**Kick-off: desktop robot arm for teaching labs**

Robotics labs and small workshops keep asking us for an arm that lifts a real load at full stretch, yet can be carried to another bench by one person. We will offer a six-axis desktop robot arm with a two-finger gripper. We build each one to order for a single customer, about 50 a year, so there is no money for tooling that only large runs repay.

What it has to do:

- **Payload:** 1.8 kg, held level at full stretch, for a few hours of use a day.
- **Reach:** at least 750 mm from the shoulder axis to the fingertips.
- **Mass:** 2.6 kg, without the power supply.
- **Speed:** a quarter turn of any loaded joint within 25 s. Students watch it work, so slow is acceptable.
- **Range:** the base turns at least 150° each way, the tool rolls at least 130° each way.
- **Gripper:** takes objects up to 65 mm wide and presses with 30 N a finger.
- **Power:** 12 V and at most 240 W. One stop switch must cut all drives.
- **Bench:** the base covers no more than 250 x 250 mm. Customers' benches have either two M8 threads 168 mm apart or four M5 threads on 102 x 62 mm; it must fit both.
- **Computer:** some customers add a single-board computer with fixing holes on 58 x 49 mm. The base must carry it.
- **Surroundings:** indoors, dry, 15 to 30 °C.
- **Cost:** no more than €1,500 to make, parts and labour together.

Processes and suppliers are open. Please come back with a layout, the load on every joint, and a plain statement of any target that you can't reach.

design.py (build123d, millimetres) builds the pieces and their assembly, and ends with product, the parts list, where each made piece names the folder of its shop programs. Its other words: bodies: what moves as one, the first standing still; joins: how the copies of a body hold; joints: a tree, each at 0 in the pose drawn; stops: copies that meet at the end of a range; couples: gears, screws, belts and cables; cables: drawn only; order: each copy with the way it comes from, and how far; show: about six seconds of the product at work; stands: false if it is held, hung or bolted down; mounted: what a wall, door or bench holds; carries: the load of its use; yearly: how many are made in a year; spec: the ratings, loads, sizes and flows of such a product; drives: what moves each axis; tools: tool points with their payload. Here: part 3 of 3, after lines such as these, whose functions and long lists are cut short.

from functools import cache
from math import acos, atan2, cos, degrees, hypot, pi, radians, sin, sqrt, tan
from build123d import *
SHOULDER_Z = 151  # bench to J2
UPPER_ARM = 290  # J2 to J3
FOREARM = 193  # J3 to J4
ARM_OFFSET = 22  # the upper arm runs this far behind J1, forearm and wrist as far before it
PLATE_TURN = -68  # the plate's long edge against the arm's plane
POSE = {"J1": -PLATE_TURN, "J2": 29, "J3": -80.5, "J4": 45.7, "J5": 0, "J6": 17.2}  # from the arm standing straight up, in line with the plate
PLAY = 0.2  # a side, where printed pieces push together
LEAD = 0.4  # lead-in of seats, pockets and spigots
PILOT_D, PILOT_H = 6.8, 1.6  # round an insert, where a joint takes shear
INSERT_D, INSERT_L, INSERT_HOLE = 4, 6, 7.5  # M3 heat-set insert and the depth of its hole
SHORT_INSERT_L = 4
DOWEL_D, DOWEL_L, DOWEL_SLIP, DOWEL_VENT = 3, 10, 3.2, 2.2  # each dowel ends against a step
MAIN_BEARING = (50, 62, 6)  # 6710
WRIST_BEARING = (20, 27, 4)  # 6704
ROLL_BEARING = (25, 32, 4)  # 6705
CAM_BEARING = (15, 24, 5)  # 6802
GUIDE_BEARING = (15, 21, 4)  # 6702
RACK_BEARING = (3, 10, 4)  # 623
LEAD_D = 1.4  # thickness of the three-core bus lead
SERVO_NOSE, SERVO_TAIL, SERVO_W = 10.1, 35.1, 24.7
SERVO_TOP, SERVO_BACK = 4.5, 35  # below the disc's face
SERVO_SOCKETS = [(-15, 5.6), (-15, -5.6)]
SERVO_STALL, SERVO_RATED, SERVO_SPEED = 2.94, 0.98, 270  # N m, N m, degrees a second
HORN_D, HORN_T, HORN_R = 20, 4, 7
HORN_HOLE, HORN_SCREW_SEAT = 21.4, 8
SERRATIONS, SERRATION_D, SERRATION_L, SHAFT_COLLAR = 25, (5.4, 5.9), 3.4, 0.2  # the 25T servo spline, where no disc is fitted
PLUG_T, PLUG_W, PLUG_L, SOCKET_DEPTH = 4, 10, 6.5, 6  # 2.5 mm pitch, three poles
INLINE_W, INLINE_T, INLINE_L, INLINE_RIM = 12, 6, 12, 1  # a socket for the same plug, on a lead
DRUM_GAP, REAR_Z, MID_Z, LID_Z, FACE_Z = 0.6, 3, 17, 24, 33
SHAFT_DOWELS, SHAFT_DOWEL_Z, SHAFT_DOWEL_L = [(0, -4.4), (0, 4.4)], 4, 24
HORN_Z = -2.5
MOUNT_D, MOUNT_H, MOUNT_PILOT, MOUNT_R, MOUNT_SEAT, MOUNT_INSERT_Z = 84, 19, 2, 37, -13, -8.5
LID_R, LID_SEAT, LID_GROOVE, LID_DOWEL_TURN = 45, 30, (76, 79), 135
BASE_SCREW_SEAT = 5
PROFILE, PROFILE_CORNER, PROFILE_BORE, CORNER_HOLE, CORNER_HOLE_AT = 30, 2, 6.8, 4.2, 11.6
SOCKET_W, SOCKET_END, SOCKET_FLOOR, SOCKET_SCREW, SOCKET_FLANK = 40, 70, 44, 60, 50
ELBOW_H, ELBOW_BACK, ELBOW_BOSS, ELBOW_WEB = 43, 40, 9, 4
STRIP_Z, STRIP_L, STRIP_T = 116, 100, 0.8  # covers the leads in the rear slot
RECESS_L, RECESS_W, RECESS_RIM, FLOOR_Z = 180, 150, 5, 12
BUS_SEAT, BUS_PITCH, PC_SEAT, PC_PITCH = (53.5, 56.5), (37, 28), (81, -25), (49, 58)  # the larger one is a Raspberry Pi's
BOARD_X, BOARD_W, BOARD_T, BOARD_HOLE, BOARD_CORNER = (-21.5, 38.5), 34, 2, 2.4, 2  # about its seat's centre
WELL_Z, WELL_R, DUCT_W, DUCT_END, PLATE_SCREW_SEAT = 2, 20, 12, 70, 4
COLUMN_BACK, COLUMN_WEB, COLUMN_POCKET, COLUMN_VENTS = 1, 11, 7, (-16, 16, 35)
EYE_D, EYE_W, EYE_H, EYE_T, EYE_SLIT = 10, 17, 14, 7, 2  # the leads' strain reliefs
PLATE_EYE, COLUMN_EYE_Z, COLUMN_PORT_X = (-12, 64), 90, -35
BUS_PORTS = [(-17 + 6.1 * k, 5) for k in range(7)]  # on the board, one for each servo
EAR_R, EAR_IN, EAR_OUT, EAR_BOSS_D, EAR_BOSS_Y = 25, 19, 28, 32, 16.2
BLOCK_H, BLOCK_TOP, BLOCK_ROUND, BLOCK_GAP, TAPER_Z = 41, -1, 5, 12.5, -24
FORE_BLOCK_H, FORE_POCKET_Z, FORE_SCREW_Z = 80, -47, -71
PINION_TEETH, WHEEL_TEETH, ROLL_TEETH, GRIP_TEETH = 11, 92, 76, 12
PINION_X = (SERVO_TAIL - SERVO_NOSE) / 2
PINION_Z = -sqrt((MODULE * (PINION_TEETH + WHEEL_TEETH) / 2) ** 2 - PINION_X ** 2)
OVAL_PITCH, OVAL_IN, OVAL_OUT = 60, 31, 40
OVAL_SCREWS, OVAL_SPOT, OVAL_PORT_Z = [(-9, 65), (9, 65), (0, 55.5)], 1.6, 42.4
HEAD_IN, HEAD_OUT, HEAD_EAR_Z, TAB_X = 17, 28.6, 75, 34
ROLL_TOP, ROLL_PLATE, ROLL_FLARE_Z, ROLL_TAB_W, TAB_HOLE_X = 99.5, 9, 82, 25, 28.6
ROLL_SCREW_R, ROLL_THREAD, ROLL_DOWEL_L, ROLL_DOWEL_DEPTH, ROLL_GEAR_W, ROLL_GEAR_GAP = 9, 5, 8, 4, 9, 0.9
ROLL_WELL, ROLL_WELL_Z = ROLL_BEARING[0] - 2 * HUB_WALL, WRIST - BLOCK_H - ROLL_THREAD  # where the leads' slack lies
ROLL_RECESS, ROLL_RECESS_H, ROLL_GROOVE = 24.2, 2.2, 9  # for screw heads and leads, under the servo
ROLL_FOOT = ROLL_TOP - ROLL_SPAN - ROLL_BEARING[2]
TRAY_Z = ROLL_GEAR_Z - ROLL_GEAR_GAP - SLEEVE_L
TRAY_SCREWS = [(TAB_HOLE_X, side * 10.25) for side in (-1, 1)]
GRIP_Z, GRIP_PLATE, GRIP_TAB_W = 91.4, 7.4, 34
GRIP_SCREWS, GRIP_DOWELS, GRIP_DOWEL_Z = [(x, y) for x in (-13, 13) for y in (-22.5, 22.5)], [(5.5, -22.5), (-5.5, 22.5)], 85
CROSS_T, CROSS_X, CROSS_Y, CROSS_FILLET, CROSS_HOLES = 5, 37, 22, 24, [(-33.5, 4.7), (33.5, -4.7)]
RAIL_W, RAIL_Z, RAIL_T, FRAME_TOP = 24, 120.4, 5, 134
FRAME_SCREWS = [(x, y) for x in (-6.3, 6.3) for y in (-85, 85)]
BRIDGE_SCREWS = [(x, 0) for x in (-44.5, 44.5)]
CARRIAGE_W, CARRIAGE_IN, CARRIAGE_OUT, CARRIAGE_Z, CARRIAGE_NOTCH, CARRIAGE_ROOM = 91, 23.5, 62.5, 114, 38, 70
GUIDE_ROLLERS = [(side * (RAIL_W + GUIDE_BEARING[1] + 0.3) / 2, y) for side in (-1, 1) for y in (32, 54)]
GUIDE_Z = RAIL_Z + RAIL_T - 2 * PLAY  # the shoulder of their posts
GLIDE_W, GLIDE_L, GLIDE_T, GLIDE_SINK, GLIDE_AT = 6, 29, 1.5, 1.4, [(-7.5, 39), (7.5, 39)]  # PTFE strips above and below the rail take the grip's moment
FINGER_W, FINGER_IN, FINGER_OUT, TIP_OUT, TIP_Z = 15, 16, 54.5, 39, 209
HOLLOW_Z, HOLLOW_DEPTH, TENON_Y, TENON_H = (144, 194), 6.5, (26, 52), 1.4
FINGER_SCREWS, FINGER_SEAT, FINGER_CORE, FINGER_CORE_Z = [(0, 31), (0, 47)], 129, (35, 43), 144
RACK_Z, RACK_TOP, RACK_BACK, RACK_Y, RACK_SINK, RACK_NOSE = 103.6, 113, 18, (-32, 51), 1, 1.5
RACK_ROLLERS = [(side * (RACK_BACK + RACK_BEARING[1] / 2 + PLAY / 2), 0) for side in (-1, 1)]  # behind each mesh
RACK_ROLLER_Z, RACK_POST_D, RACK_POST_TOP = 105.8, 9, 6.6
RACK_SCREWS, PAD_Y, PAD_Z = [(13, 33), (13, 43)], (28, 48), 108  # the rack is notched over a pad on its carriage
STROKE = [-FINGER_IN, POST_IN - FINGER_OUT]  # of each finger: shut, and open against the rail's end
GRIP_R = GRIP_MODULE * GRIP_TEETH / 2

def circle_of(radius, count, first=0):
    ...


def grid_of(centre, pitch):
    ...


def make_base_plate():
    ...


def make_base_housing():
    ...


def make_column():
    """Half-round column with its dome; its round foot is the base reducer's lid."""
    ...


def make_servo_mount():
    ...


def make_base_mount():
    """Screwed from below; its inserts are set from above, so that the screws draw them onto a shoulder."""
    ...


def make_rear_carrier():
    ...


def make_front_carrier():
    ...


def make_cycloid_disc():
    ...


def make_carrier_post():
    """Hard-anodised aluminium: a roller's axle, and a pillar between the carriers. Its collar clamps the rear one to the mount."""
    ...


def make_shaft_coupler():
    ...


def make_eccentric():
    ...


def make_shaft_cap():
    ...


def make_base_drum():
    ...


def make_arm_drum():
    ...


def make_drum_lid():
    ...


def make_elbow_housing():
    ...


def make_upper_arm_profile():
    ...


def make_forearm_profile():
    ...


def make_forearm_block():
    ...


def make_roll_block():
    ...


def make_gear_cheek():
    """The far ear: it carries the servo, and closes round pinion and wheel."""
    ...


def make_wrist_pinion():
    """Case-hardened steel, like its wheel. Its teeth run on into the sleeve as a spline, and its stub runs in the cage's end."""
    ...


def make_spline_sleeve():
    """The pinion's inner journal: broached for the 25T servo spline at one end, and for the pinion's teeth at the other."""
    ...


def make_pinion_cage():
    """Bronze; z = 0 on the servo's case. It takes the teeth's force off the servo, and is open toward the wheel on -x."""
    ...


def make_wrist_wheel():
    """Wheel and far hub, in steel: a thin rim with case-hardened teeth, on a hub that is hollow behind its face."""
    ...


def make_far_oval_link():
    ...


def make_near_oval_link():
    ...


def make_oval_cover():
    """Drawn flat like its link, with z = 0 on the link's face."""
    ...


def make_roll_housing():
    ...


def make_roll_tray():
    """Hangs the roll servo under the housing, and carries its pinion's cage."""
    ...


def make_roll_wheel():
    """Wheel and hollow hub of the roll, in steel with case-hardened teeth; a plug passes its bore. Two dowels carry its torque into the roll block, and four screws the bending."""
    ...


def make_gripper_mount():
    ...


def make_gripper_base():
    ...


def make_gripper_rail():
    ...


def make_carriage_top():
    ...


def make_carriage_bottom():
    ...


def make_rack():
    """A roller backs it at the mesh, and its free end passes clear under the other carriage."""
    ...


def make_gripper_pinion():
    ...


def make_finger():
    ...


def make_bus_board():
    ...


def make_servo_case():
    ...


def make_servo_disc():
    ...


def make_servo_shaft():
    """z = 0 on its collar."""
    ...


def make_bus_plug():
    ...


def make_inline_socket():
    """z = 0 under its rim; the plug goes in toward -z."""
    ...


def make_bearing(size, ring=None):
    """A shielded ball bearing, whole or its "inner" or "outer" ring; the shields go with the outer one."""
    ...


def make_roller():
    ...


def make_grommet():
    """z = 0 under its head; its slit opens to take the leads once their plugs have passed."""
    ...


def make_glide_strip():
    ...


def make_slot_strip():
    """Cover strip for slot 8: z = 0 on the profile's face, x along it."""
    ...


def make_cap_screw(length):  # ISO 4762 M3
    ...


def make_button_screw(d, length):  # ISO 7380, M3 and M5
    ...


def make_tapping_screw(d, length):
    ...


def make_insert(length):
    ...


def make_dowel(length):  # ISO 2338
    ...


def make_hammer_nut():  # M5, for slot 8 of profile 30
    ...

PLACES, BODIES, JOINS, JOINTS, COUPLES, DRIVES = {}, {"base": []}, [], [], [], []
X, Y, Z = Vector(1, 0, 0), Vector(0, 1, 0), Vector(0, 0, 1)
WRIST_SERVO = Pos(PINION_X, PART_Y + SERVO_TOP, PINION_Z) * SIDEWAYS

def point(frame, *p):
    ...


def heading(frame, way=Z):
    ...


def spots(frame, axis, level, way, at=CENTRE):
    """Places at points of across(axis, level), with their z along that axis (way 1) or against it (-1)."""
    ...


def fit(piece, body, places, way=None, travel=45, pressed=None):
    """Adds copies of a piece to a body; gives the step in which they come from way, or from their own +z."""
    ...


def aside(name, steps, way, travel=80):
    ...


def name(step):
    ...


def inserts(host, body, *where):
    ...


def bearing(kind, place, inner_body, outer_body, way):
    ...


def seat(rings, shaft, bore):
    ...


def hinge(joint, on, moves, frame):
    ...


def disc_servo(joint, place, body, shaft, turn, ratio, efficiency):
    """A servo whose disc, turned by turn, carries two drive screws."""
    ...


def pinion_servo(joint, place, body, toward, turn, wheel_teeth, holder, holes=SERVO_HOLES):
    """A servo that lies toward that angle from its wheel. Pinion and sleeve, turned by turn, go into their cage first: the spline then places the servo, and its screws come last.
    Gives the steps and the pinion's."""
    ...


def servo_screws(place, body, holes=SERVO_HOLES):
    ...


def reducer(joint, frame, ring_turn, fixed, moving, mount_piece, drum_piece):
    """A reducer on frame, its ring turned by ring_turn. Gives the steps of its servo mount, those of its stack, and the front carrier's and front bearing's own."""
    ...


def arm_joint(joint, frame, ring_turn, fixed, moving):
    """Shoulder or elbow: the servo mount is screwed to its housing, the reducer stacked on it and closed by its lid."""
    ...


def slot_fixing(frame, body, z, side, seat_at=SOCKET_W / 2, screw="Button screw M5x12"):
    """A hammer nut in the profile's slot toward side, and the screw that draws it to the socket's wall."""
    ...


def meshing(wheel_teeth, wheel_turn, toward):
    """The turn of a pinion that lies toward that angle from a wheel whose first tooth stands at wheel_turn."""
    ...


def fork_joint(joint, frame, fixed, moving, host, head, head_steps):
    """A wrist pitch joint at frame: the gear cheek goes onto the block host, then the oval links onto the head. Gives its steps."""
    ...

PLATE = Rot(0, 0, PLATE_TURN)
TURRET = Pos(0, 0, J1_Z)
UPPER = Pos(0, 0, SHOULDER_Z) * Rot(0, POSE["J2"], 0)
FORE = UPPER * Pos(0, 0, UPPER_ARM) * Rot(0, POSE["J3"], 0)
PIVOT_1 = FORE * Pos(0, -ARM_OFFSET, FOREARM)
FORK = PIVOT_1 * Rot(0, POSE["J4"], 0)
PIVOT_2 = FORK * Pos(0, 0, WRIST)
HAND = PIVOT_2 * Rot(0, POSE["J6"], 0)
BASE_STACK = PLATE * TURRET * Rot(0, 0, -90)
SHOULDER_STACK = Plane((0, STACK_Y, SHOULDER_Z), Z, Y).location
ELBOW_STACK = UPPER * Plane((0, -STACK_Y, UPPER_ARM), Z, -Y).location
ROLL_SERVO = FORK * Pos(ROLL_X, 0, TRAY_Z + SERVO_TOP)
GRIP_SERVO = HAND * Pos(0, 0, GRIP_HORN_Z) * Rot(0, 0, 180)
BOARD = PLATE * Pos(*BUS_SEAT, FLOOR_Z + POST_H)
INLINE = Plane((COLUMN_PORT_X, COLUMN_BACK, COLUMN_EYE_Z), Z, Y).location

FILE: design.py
def base_steps():
    steps = [fit("Base plate", "base", PLATE), fit("Base housing", "base", PLATE)]
    mount_steps, stack_steps, front, front_main = reducer("J1", BASE_STACK, 90 - PLATE_TURN, "base", "turret", "Base mount", "Base drum")
    mount_steps.insert(1, inserts(mount_steps[0], "base", BASE_STACK, "z", MOUNT_INSERT_Z, 1, circle_of(MOUNT_R, 6, 30)))
    column = fit("Column", "turret", TURRET)
    seat(front_main, front, column)
    socket = fit("Bus socket", "turret", INLINE, travel=20, pressed=column)
    column_steps = [column, inserts(column, "turret", TURRET, "z", LID_Z, -1, circle_of(LID_R, 6)), inserts(column, "turret", SHOULDER_STACK, "z", -MOUNT_H, 1, circle_of(MOUNT_R, 6, 30)), socket]
    joint_steps = [*mount_steps, *stack_steps, *aside("column", column_steps, heading(TURRET)), fit("Screw M3x25", "turret", spots(TURRET, "z", BASE_SCREW_SEAT, -1, circle_of(LID_R, 6)))]
    return [*steps, *aside("base joint", joint_steps, heading(TURRET)), fit("Screw M3x35", "base", spots(PLATE, "z", PLATE_SCREW_SEAT, -1, circle_of(MOUNT_R, 6))),
            fit("Bus board", "base", BOARD), fit("Tapping screw 2.2x6.5", "base", spots(BOARD, "z", BOARD_T, 1, grid_of((0, 0), BUS_PITCH))),
            fit("Bus plug", "turret", INLINE * Pos(0, 0, INLINE_RIM) * Rot(180, 0, 0), heading(INLINE), 15, socket)]


def arm_steps():
    line, along = UPPER * Pos(0, ARM_OFFSET, 0), heading(UPPER)
    steps = arm_joint("J2", SHOULDER_STACK, POSE["J2"], "turret", "upper arm")
    nuts, screws = zip(*[slot_fixing(line, "upper arm", z, side) for z in (SOCKET_SCREW, UPPER_ARM - SOCKET_SCREW) for side in (X, -X)])
    profile = fit("Upper arm profile", "upper arm", line * Pos(0, 0, SOCKET_FLOOR))
    steps += [*aside("upper profile", [profile, *nuts], along), *screws[:2]]
    housing = fit("Elbow housing", "upper arm", ELBOW_STACK * Pos(0, 0, MOUNT_PILOT - MOUNT_H - ELBOW_H) * Rot(0, 0, 180))
    steps += [*aside("elbow housing", [housing, inserts(housing, "upper arm", ELBOW_STACK, "z", -MOUNT_H, 1, circle_of(MOUNT_R, 6, 30))], along), *screws[2:]]
    steps += arm_joint("J3", ELBOW_STACK, -POSE["J3"], "upper arm", "forearm")
    steps.append(fit("Slot strip", "upper arm", line * Plane((0, PROFILE / 2, STRIP_Z), Z, Y).location))
    JOINS.append([name(steps[-1]), name(profile), "snap"])
    line, along, z = FORE * Pos(0, -ARM_OFFSET, 0), heading(FORE), FOREARM + FORE_SCREW_Z
    nuts, screws = zip(*[slot_fixing(line, "forearm", SOCKET_SCREW, side) for side in (X, -X)], slot_fixing(line, "forearm", z, X), slot_fixing(line, "forearm", z, -Y, EAR_OUT, "Button screw M5x20"))
    steps += [*aside("forearm profile", [fit("Forearm profile", "forearm", line * Pos(0, 0, SOCKET_FLOOR)), *nuts], along), *screws[:2]]
    host = fit("Forearm block", "forearm", PIVOT_1, travel=60)
    return [*steps, host, *screws[2:]], host

def wrist_steps(host):
    up, down, under = heading(FORK), heading(FORK, -Z), ROLL_TOP - ROLL_PLATE
    housing = fit("Roll housing", "fork", FORK)
    upper = bearing("Roll bearing", FORK * Pos(0, 0, ROLL_TOP - ROLL_BEARING[2]), "roll block", "fork", up)
    lower = bearing("Roll bearing", FORK * Pos(0, 0, ROLL_FOOT), "roll block", "fork", down)
    wheel = fit("Roll wheel", "roll block", FORK)
    dowels = fit("Dowel 3x8", "roll block", spots(PIVOT_2, "z", -BLOCK_H - ROLL_DOWEL_DEPTH, 1, circle_of(ROLL_SCREW_R, 2)), pressed=wheel)
    grommet = fit("Grommet", "roll block", FORK * Pos(0, 0, ROLL_WELL_Z), down, pressed=wheel)
    seat(upper, wheel, housing)
    seat(lower, wheel, housing)
    tray = fit("Roll tray", "fork", FORK)
    servo_steps, pinion = pinion_servo("J5", ROLL_SERVO, "fork", 0, meshing(ROLL_TEETH, 0, 0), ROLL_TEETH, tray)
    tray_steps = [tray, inserts(tray, "fork", FORK, "z", under + PILOT_H, 1, TRAY_SCREWS), *servo_steps]
    # A tube through the empty upper seat backs the lower bearing's inner ring while the wheel is pressed in; the wheel then stands on the anvil for the upper bearing.
    head_steps = [housing, lower, *aside("roll wheel", [wheel, dowels, grommet], down), upper, *aside("roll tray", tray_steps, down),
                  fit("Screw M3x10", "fork", spots(FORK, "z", under + 6, 1, TRAY_SCREWS))]
    steps = fork_joint("J4", PIVOT_1, "forearm", "fork", host, housing, head_steps)
    hinge("J5", "fork", "roll block", FORK * Pos(0, 0, ROLL_TOP))
    hinge("J5 pinion", "fork", "J5 pinion", ROLL_SERVO)
    COUPLES.append({"follows": "J5 pinion", "drive": "J5", "ratio": -ROLL_TEETH / PINION_TEETH, "between": [name(pinion), name(wheel)]})
    roll_block, screw_seat = fit("Roll block", "roll block", PIVOT_2), PINION_Z - SERVO_W / 2 - PLAY - ROLL_RECESS_H
    return [*steps, roll_block, fit("Button screw M3x8", "roll block", spots(PIVOT_2, "z", screw_seat, 1, circle_of(ROLL_SCREW_R, 4, 45)))], roll_block


def gripper_steps(host):
    up, down = heading(HAND), heading(HAND, -Z)
    mount = fit("Gripper mount", "hand", HAND)
    unit, dogs, lead = disc_servo("gripper", GRIP_SERVO, "hand", "gripper pinion", 0, 1, 1)
    head_steps = [mount, inserts(mount, "hand", HAND, "z", GRIP_Z, 1, GRIP_SCREWS), fit("Dowel 3x10", "hand", spots(HAND, "z", GRIP_DOWEL_Z, 1, GRIP_DOWELS), pressed=mount),
                  unit, servo_screws(GRIP_SERVO, "hand"), dogs, lead]
    steps = fork_joint("J6", PIVOT_2, "roll block", "hand", host, mount, head_steps)
    base = fit("Gripper base", "hand", HAND)
    steps += aside("gripper base", [
        base, *[inserts(base, "hand", HAND, "z", z, 1, at) for z, at in ((RAIL_Z, FRAME_SCREWS), (RAIL_Z + 1, BRIDGE_SCREWS), (RACK_ROLLER_Z, RACK_ROLLERS))],
        fit("Rack roller", "hand", spots(HAND, "z", RACK_ROLLER_Z, 1, RACK_ROLLERS)), fit("Screw M3x10", "hand", spots(HAND, "z", RACK_ROLLER_Z + RACK_BEARING[2], 1, RACK_ROLLERS))], up)
    pinion, pinion_screw = fit("Gripper pinion", "gripper pinion", GRIP_SERVO), fit("Screw M3x12", "gripper pinion", GRIP_SERVO * Pos(0, 0, HORN_SCREW_SEAT))
    steps += [fit("Screw M3x10", "hand", spots(HAND, "z", GRIP_Z + CROSS_T, 1, GRIP_SCREWS)), pinion, pinion_screw]
    hinge("gripper", "hand", "gripper pinion", GRIP_SERVO)
    JOINTS[-1]["range"] = [round(degrees(s / GRIP_R), 2) for s in STROKE]
    rail_steps = [fit("Gripper rail", "hand", HAND)]
    for body, frame in (("far finger", HAND), ("near finger", HAND * Rot(0, 0, 180))):
        top, bottom, finger = fit("Carriage top", body, frame), fit("Carriage bottom", body, frame), fit("Finger", body, frame)
        rail_steps += aside(f"{body} top", [
            top, inserts(top, body, frame, "z", RAIL_Z - PLAY - 1, -1, GUIDE_ROLLERS),
            fit("Glide strip", body, spots(frame, "z", RAIL_Z + RAIL_T + PLAY + GLIDE_SINK, -1, GLIDE_AT), travel=12, pressed=top),
            *aside(body, [finger, inserts(finger, body, frame, "z", FRAME_TOP - TENON_H, -1, FINGER_SCREWS)], up), fit("Screw M3x10", body, spots(frame, "z", FINGER_SEAT, -1, FINGER_SCREWS)),
            fit("Guide roller", body, spots(frame, "z", GUIDE_Z, -1, GUIDE_ROLLERS), pressed=top)], up)
        rail_steps += [*aside(f"{body} bottom", [bottom, fit("Glide strip", body, spots(frame, "z", RAIL_Z - PLAY - GLIDE_SINK, 1, GLIDE_AT), travel=12, pressed=bottom)], down),
                       fit("Screw M3x10", body, spots(frame, "z", CARRIAGE_Z + 2.6, -1, GUIDE_ROLLERS))]
        JOINTS.append({"name": body, "type": "slide", "on": "hand", "moves": body, "at": point(frame, 0, FINGER_IN, RAIL_Z), "axis": heading(frame, Y), "range": STROKE})
    for body, frame in (("far finger", HAND), ("near finger", HAND * Rot(0, 0, 180))):
        rack = fit("Rack", body, frame, down)
        rail_steps += [rack, fit("Tapping screw 2.9x13", body, spots(frame, "z", RACK_Z, -1, RACK_SCREWS))]
        COUPLES.append({"follows": body, "drive": "gripper", "ratio": radians(GRIP_R), "between": [name(rack), name(pinion)]})
    return [*steps, *aside("gripper rail", rail_steps, up), fit("Screw M3x12", "hand", spots(HAND, "z", RAIL_Z + 6, 1, FRAME_SCREWS) + spots(HAND, "z", RAIL_Z + 7, 1, BRIDGE_SCREWS))]


ORDER = base_steps()
steps, forearm_block = arm_steps()
ORDER += steps
steps, roll_block = wrist_steps(forearm_block)
ORDER += steps + gripper_steps(roll_block)


def copies(piece, shape):
    return [place * shape for place in PLACES[piece]]


if __name__ == "__main__":
    assembly = Compound(children=[
        *copies("Base plate", make_base_plate()),  # Base plate
        *copies("Base housing", make_base_housing()),  # Base housing
        *copies("Base drum", make_base_drum()),  # Base drum
        *copies("Column", make_column()),  # Column
        *copies("Base mount", make_base_mount()),  # Base mount
        *copies("Servo mount", make_servo_mount()),  # Servo mount
        *copies("Rear carrier", make_rear_carrier()),  # Rear carrier
        *copies("Front carrier", make_front_carrier()),  # Front carrier
        *copies("Cycloid disc", make_cycloid_disc()),  # Cycloid disc
        *copies("Carrier post", make_carrier_post()),  # Carrier post
        *copies("Shaft coupler", make_shaft_coupler()),  # Shaft coupler
        *copies("Eccentric", make_eccentric()),  # Eccentric
        *copies("Shaft cap", make_shaft_cap()),  # Shaft cap
        *copies("Arm drum", make_arm_drum()),  # Arm drum
        *copies("Drum lid", make_drum_lid()),  # Drum lid
        *copies("Elbow housing", make_elbow_housing()),  # Elbow housing
        *copies("Upper arm profile", make_upper_arm_profile()),  # Upper arm profile
        *copies("Forearm profile", make_forearm_profile()),  # Forearm profile
        *copies("Forearm block", make_forearm_block()),  # Forearm block
        *copies("Roll block", make_roll_block()),  # Roll block
        *copies("Gear cheek", make_gear_cheek()),  # Gear cheek
        *copies("Pinion cage", make_pinion_cage()),  # Pinion cage
        *copies("Spline sleeve", make_spline_sleeve()),  # Spline sleeve
        *copies("Wrist pinion", make_wrist_pinion()),  # Wrist pinion
        *copies("Wrist wheel", make_wrist_wheel()),  # Wrist wheel
        *copies("Far oval link", make_far_oval_link()),  # Far oval link
        *copies("Near oval link", make_near_oval_link()),  # Near oval link
        *copies("Oval cover", make_oval_cover()),  # Oval cover
        *copies("Roll housing", make_roll_housing()),  # Roll housing
        *copies("Roll tray", make_roll_tray()),  # Roll tray
        *copies("Roll wheel", make_roll_wheel()),  # Roll wheel
        *copies("Gripper mount", make_gripper_mount()),  # Gripper mount
        *copies("Gripper base", make_gripper_base()),  # Gripper base
        *copies("Gripper rail", make_gripper_rail()),  # Gripper rail
        *copies("Gripper pinion", make_gripper_pinion()),  # Gripper pinion
        *copies("Carriage top", make_carriage_top()),  # Carriage top
        *copies("Carriage bottom", make_carriage_bottom()),  # Carriage bottom
        *copies("Rack", make_rack()),  # Rack
        *copies("Finger", make_finger()),  # Finger
        *copies("Bus board", make_bus_board()),  # Bus board
        *copies("Servo case", make_servo_case()),  # Servo case
        *copies("Servo disc", make_servo_disc()),  # Servo disc
        *copies("Servo shaft", make_servo_shaft()),  # Servo shaft
        *copies("Bus plug", make_bus_plug()),  # Bus plug
        *copies("Bus socket", make_inline_socket()),  # Bus socket
        *copies("Main bearing inner ring", make_bearing(MAIN_BEARING, "inner")),  # Main bearing inner ring
        *copies("Main bearing outer ring", make_bearing(MAIN_BEARING, "outer")),  # Main bearing outer ring
        *copies("Shaft bearing inner ring", make_bearing(CAM_BEARING, "inner")),  # Shaft bearing inner ring
        *copies("Shaft bearing outer ring", make_bearing(CAM_BEARING, "outer")),  # Shaft bearing outer ring
        *copies("Wrist bearing inner ring", make_bearing(WRIST_BEARING, "inner")),  # Wrist bearing inner ring
        *copies("Wrist bearing outer ring", make_bearing(WRIST_BEARING, "outer")),  # Wrist bearing outer ring
        *copies("Roll bearing inner ring", make_bearing(ROLL_BEARING, "inner")),  # Roll bearing inner ring
        *copies("Roll bearing outer ring", make_bearing(ROLL_BEARING, "outer")),  # Roll bearing outer ring
        *copies("Roller", make_roller()),  # Roller
        *copies("Guide roller", make_bearing(GUIDE_BEARING)),  # Guide roller
        *copies("Rack roller", make_bearing(RACK_BEARING)),  # Rack roller
        *copies("Glide strip", make_glide_strip()),  # Glide strip
        *copies("Grommet", make_grommet()),  # Grommet
        *copies("Slot strip", make_slot_strip()),  # Slot strip
        *copies("Insert M3x4", make_insert(SHORT_INSERT_L)),  # Insert M3x4
        *copies("Insert M3x6", make_insert(INSERT_L)),  # Insert M3x6
        *copies("Hammer nut", make_hammer_nut()),  # Hammer nut
        *copies("Dowel 3x8", make_dowel(ROLL_DOWEL_L)),  # Dowel 3x8
        *copies("Dowel 3x10", make_dowel(DOWEL_L)),  # Dowel 3x10
        *copies("Dowel 3x24", make_dowel(SHAFT_DOWEL_L)),  # Dowel 3x24
        *copies("Screw M3x4", make_cap_screw(4)),  # Screw M3x4
        *copies("Screw M3x10", make_cap_screw(10)),  # Screw M3x10
        *copies("Screw M3x12", make_cap_screw(12)),  # Screw M3x12
        *copies("Screw M3x16", make_cap_screw(16)),  # Screw M3x16
        *copies("Screw M3x20", make_cap_screw(20)),  # Screw M3x20
        *copies("Screw M3x25", make_cap_screw(25)),  # Screw M3x25
        *copies("Screw M3x35", make_cap_screw(35)),  # Screw M3x35
        *copies("Screw M3x40", make_cap_screw(40)),  # Screw M3x40
        *copies("Button screw M3x8", make_button_screw(3, 8)),  # Button screw M3x8
        *copies("Button screw M5x12", make_button_screw(5, 12)),  # Button screw M5x12
        *copies("Button screw M5x20", make_button_screw(5, 20)),  # Button screw M5x20
        *copies("Tapping screw 2.2x6.5", make_tapping_screw(2.2, 6.5)),  # Tapping screw 2.2x6.5
        *copies("Tapping screw 2.9x13", make_tapping_screw(2.9, 13)),  # Tapping screw 2.9x13
    ])

GREEN = "#2c8a42"
GEAR_STEEL = "case-hardening steel 16MnCr5"
SERVO = "serial bus servo STS3215, 12 V, 2.94 N m, 2.7 A stalled, 12-bit magnetic encoder"
BALL_BEARINGS = {"Main bearing": ("6710-2RS 50x62x6", 14, 20), "Shaft bearing": ("6802-ZZ 15x24x5", 2.8, 4.6),
                 "Wrist bearing": ("6704-ZZ 20x27x4", 2.5, 3.4), "Roll bearing": ("6705-2RS 25x32x4", 3.1, 4)}
BOUGHT = {
    "Servo case": {"bought": SERVO, "material": "PA6-GF30", "finish": "black plastic", "grams": 51},
    "Servo disc": {"bought": SERVO, "material": "aluminium", "finish": "aluminium", "grams": 4,
                   "threads": [{"male": False, "d": 3, "pitch": 0.5, "from": [x, y, 0], "to": [x, y, -depth]} for (x, y), depth in [((0, 0), 8), *[(p, HORN_T) for p in circle_of(HORN_R, 4)]]]},
    "Servo shaft": {"bought": SERVO, "material": "mild steel", "finish": "steel", "grams": 3,
                    "threads": [{"male": False, "d": 3, "pitch": 0.5, "from": [0, 0, SERRATION_L], "to": [0, 0, -5.5]}]},
    "Bus plug": {"bought": "keyed plug of the bus lead, 5264 type, three poles, 3 A", "material": "PA6", "finish": "white plastic", "grams": 0.3},
    "Bus socket": {"bought": "keyed socket of a bus extension lead, 5264 type, three poles, 3 A", "material": "PA6", "finish": "white plastic", "grams": 0.8},
    **{f"{kind} {ring} ring": {"bought": f"ball bearing {size}", "material": "bearing steel", "finish": "blackened steel" if kind == "Main bearing" else "steel", "grams": grams}
       for kind, (size, *weights) in BALL_BEARINGS.items() for ring, grams in zip(("inner", "outer"), weights)},
    "Roller": {"bought": "dry-running polymer plain bush, ISO 3547, 8x10x12, 80 MPa", "material": "PA6-GF30", "finish": "dark grey plastic", "grams": 0.5},
    "Rack roller": {"bought": "BEARING 623"},
    "Guide roller": {"bought": "ball bearing 6702-2RS 15x21x4", "material": "bearing steel", "finish": "blackened steel", "grams": 3.4},
    "Glide strip": {"bought": "PTFE glide strip 6 x 1.5, cut to 29", "material": "PTFE", "finish": "black plastic", "grams": 0.6},
    "Grommet": {"bought": "slit cable bushing for a hole of 11, bore 8", "material": "PA6", "finish": "black plastic", "grams": 0.5},
    "Slot strip": {"bought": "cover strip for profile 30, slot 8, cut to 100", "material": "PP", "finish": "black plastic", "grams": 1.4},
    "Insert M3x4": {"bought": "INSERT M3x4"},
    "Insert M3x6": {"bought": "INSERT M3x6"},
    "Hammer nut": {"bought": "hammer nut for profile 30, slot 8, M5, steel", "material": "mild steel", "finish": "zinc steel", "grams": 3.6,
                   "threads": [{"male": False, "d": 5, "pitch": 0.8, "from": [0, 0, 1.6], "to": [0, 0, -4.2]}]},
    **{piece: {"bought": f"{standard} {piece.split()[-1]}", "finish": "blackened steel"} for piece in PLACES
       for kind, standard in (("Screw", "ISO4762"), ("Button", "ISO7380"), ("Tapping", "TAPPING"), ("Dowel", "ISO2338")) if piece.startswith(kind)},
}
MATERIALS = {"Upper arm profile": ("aluminium 6063-T6", f"{GREEN} anodised aluminium"), "Forearm profile": ("aluminium 6063-T6", f"{GREEN} anodised aluminium"),
             "Wrist wheel": (GEAR_STEEL, f"{GREEN} paint"), "Roll wheel": (GEAR_STEEL, "blackened steel"),
             "Wrist pinion": (GEAR_STEEL, "blackened steel"), "Spline sleeve": ("alloy steel 42CrMo4", "blackened steel"),
             "Carrier post": ("aluminium 7075-T6", "dark grey anodised aluminium"), "Pinion cage": ("phosphor bronze", "bronze"), "Bus board": ("FR4", "green")}
MADE = {piece: dict(zip(("material", "finish"), MATERIALS.get(piece, ("PLA", f"{GREEN} plastic"))), folder=piece.lower().replace(" ", "_")) for piece in PLACES if piece not in BOUGHT}


def run(body, frame, *points):
    """Points of a lead on a body: each a place and a heading in frame."""
    return [[body, point(frame, *p[:3]), heading(frame, Vector(*p[3:]).normalized())] for p in points]


def plug(body, servo_place, socket):
    """A lead's end at a servo's socket."""
    return run(body, servo_place, (*SERVO_SOCKETS[socket], SOCKET_DEPTH - PLUG_L - SERVO_BACK, 0, 0, 1))


def from_board(port):
    x, y = BUS_PORTS[port]
    return run("base", BOARD, (x, y, BOARD_T + 6, 0, 0, 1), (x - 7, y + 0.7 * port, BOARD_T + 12, -1, 0.1, 0))


def over_base_joint(u, v):
    """From the plate's eye in a free loop to the column's; u and v place a lead in the bundle."""
    return [*run("base", PLATE, (8, PLATE_EYE[1] + u, 21 + v, -1, 0, -0.35), (PLATE_EYE[0], PLATE_EYE[1] + u, FLOOR_Z + EYE_D / 2 + LEAD + v, -1, 0, 0), (-78 - u, 98 + u, 50 + v, -0.3, 0.3, 1)),
            *run("turret", Pos(), (38 - u, 50 + u, COLUMN_EYE_Z - 2 + v, -0.4, -1, 0.2), (0, COLUMN_BACK + EYE_D / 2 + LEAD + u, COLUMN_EYE_Z + v, -1, 0, 0))]


def up_the_arm(u, v):
    """From the column's eye under the shoulder drum, past its axis, and along the upper profile's rear slot into the elbow housing."""
    slot = ARM_OFFSET + PROFILE / 2 - 5 + v
    return [*over_base_joint(u, v),
            *run("turret", Pos(), (-12 + u, 19, COLUMN_EYE_Z + v, 0, 1, 0), (-6 + u, 54, COLUMN_EYE_Z + 5 + v, 0.1, 1, 0.8), (u, 68 + v, SHOULDER_Z, 0.2, 0, 1)),
            *run("upper arm", UPPER, (u, 48 + v, SOCKET_END, 0, -0.6, 1), (u, slot, SOCKET_END + 40, 0, 0, 1), (u, slot, UPPER_ARM - ELBOW_BACK, 0, 0, 1))]


def over_elbow(u, v):
    """Out of the elbow housing on its axis, over its rim, along the forearm profile's rear slot and across the wrist block."""
    slot, x, z = PROFILE / 2 - 5 + v, u - 1.5, FORE_POCKET_Z + 4 + v
    return [*up_the_arm(u, v), *run("upper arm", UPPER, (u, 32 + v, UPPER_ARM - 11, 0, 0, 1), (u, ARM_OFFSET + SOCKET_W / 2, UPPER_ARM - v, 0, 1, 0)),
            *run("forearm", FORE, (u, 56 + v, 28, 0, 0, 1), (u, 28, 66 + v, 0, -1, 0.2), (u, -2, 78 + v, 0, -1, 0.6), (u, slot - ARM_OFFSET, 98, 0, 0, 1)),
            *run("forearm", PIVOT_1, (x, slot - 1, FORE_POCKET_Z - 3, 0, 0, 1), (x, slot - 8, z, 0, -1, 0), (x, -16, z, 0, -1, 0), (x, -22.6, -35, 0, 0, 1))]


def through_fork(block_body, pivot, fork_body, link, u):
    """Up to the pivot, out through the hollow hub, under the near cover, and back in beneath the head."""
    y = -OVAL_OUT - 3.5
    return [*run(block_body, pivot, (u - 1, -21.5, -20, 0, 0.1, 1), (u - 0.5, -19, -5.5, 0, 0, 1), (u, -24.5, 0, 0, -1, 0)),
            *run(fork_body, link, (u, y + 5.5, 0, 0, -1, 0), (u, y, 5.5, 0, 0, 1), (u, y, OVAL_PORT_Z - 5.5, 0, 0, 1), (u, y + 5.5, OVAL_PORT_Z, 0, 1, 0), (u, -HEAD_OUT, OVAL_PORT_Z, 0, 1, 0))]


def to_first_fork(port, u):
    return from_board(port) + over_elbow(u, 1) + through_fork("forearm", PIVOT_1, "fork", FORK, u)


def through_roll(u):
    """Up beside the roll servo, in an open turn under the wheel that takes up the roll, through the hub, and out under the next servo."""
    groove = PINION_Z - SERVO_W / 2 - PLAY - ROLL_RECESS_H / 2
    return [*run("fork", FORK, (u, -16, 53, 0, 0, 1), (u, -16, TRAY_Z - 1, 0, 0, 1), (u - 6, -11, TRAY_Z + 6, -1, 1, 0.1), (u - 11, 0, TRAY_Z + 7, 0, 1, 0.2), (0, 9 - u, TRAY_Z + 10.5, 1, 0, 0.3),
                 (6 - u, 2, TRAY_Z + 15, -0.1, -1, 1)),
            *run("roll block", PIVOT_2, (-u, 0, -48, 0, 0, 1), (-u, 0, groove - 5.5, 0, 0, 1), (-u, -5.5, groove, 0, -1, 0), (-u, -17.5, groove, 0, -1, 0), (-u - 1, -22.8, groove + 5.3, 0, 0, 1))]


SERVO_1, SERVO_2, SERVO_3 = (stack * Pos(0, 0, HORN_Z) for stack in (BASE_STACK, SHOULDER_STACK, ELBOW_STACK))
SERVO_4, SERVO_6 = PIVOT_1 * WRIST_SERVO, PIVOT_2 * WRIST_SERVO
BEFORE_PLUG = (PINION_X + SERVO_SOCKETS[1][0], -22.8, PINION_Z + 0.5, 0, 0, 1)  # in a wrist block

# Supply: one rail, 12 V, from a 20 A mains adapter whose lead has the latching stop switch; both stand apart from the arm and end at the board's XT60 plug.
#   On the board: that plug, 20 A fuse, power switch with its transistor, and seven bus plugs of 3 A, each behind its own 3 A fuse. Stop switch and power switch each cut all drives.
#   A regulator on the board gives 3.3 V and 20 mA to the USB bridge and to the buffer that turns the one-wire bus between sending and listening.
# Each servo holds its own driver and encoder, and takes 12 V, ground and bus from a three-core lead of its own (22 AWG, fine strands). It stalls at 2.7 A, all seven at 18.9 A:
#   plugs 1 to 6: J1 to J6; plug 7: the gripper. Lead 2 ends at a socket in the column's back, from which a fixed lead goes on to the servo.
#   The two leads through the roll have their cores parted there, and lie loose in an open turn and in the hub's grommet
# Each servo also reports its heat, and the controller sets the load down before 55 C, where PLA softens.
#   It reports its current too: the controller stops the arm when a joint's servo draws 1.3 A, and closes the gripper until its servo draws 1 A.
#   The three wrist servos also have a torque limit of 1.4 N m stored in them, which acts without the controller.
# There are no brakes, fans or other sensors: the arm is parked before the power goes off.
# Homing: the encoders lie before the gearing, so after each power-up the joints are jogged straight, J1 to J3 to their index marks and the wrist until its sides are flush.
#   That is right within half a servo turn (5 degrees at J1 to J3, over 20 in the wrist), and the encoders give the rest.
LEADS = [
    from_board(0) + run("base", PLATE, (10, 60, 22, -1, 0.3, -0.5), (0, 63, 11, 0, -0.3, -1), (3, 52, 5, 0.1, -1, 0), (5.6, 21, 3.6, 0, -1, 0)) + plug("base", SERVO_1, 0),
    from_board(1) + over_base_joint(-2, -1) + run("turret", Pos(), (COLUMN_PORT_X + 8, 13, COLUMN_EYE_Z, -1, 0, 0)) + run("turret", INLINE, (0, 0, INLINE_RIM + PLUG_L - SOCKET_DEPTH, 0, 0, -1)),
    from_board(2) + up_the_arm(0, -1) + run("upper arm", UPPER, (-4.5, 30, 267, 0, -0.4, 1)) + plug("upper arm", SERVO_3, 0),
    from_board(3) + over_elbow(2, -1) + run("forearm", PIVOT_1, BEFORE_PLUG) + plug("forearm", SERVO_4, 1),
    to_first_fork(4, 2) + run("fork", FORK, (4, -19, 37, 0.3, 1, -1), (6.5, -10.5, TRAY_Z - 36.5, 0, 1, 0)) + plug("fork", ROLL_SERVO, 1),
    to_first_fork(5, 0) + through_roll(1) + run("roll block", PIVOT_2, BEFORE_PLUG) + plug("roll block", SERVO_6, 1),
    to_first_fork(6, -2) + through_roll(-1) + through_fork("roll block", PIVOT_2, "hand", HAND, 1) + run("hand", HAND, (10, -13, 43, 0.6, 1, 0.3)) + plug("hand", GRIP_SERVO, 0),
    run("turret", INLINE, (0, 0, INLINE_RIM - INLINE_L, 0, 0, -1)) + run("turret", Pos(), (-26, -22, 96, 1, -0.6, 0.7), (-8, -28, 114, 0.5, 0, 1)) + plug("turret", SERVO_2, 0),
]

product = {
    "name": "Printed six-axis servo arm with cycloidal reducers",
    "yearly": 50,
    "pieces": {**MADE, **BOUGHT},
    "bodies": BODIES,
    "joins": JOINS,
    "joints": JOINTS,
    "couples": COUPLES,
    "stops": [{"joint": f"{side} finger", "at": at, "between": [f"Carriage top-{k}", "Gripper rail-1"]} for k, side in ((1, "far"), (2, "near")) for at in STROKE],
    "drives": DRIVES,  # rated and peak are the servo's steady and stall torques through the gearing
    "tools": [{"on": "Gripper rail-1", "at": point(HAND, 0, 0, sum(HOLLOW_Z) / 2), "payload_kg": 1.8}],
    "cables": [{"d": LEAD_D, "finish": "black plastic", "through": lead} for lead in LEADS],
    # Screws in metal threads get thread locker, and the gears grease
    "order": ORDER,  # each plug goes in with its lead, which is drawn through the hubs as they are put together
    "show": [
        {"move": {"J1": -68, "J2": -15, "J3": 135, "J4": -10, "J6": 25, "gripper": 140}, "seconds": 1.5},
        {"move": {"J2": 5, "J3": 150, "J4": -5, "J6": 18}, "seconds": 0.6},
        {"move": {"gripper": -20}, "seconds": 0.4},
        {"move": {"J2": -25, "J3": 130, "J4": -50, "J6": -30}, "seconds": 0.8},
        {"move": {"J1": -150, "J2": 3, "J3": 148, "J4": 30, "J5": 90, "J6": -17}, "seconds": 1.3},
        {"move": {"gripper": 140}, "seconds": 0.4},
        {"move": {"J1": 0, "J2": 0, "J3": 0, "J4": 0, "J5": 0, "J6": 0, "gripper": 0}, "seconds": 1.5},
    ],
    "carries": [{"on": ["Finger-1", "Finger-2"], "newtons": 18}],
    "stands": False,
    "mounted": ["Base plate-1"],  # by the user's bolts through its six holes
    "spec": {"grams": 2600, "volts": 12, "watts": 240,
             "work": [{"drive": "gripper", "by": "motor", "out": "far finger", "travel": STROKE[1] - STROKE[0], "newtons": 30, "rated": 1000 * SERVO_RATED}]},
}
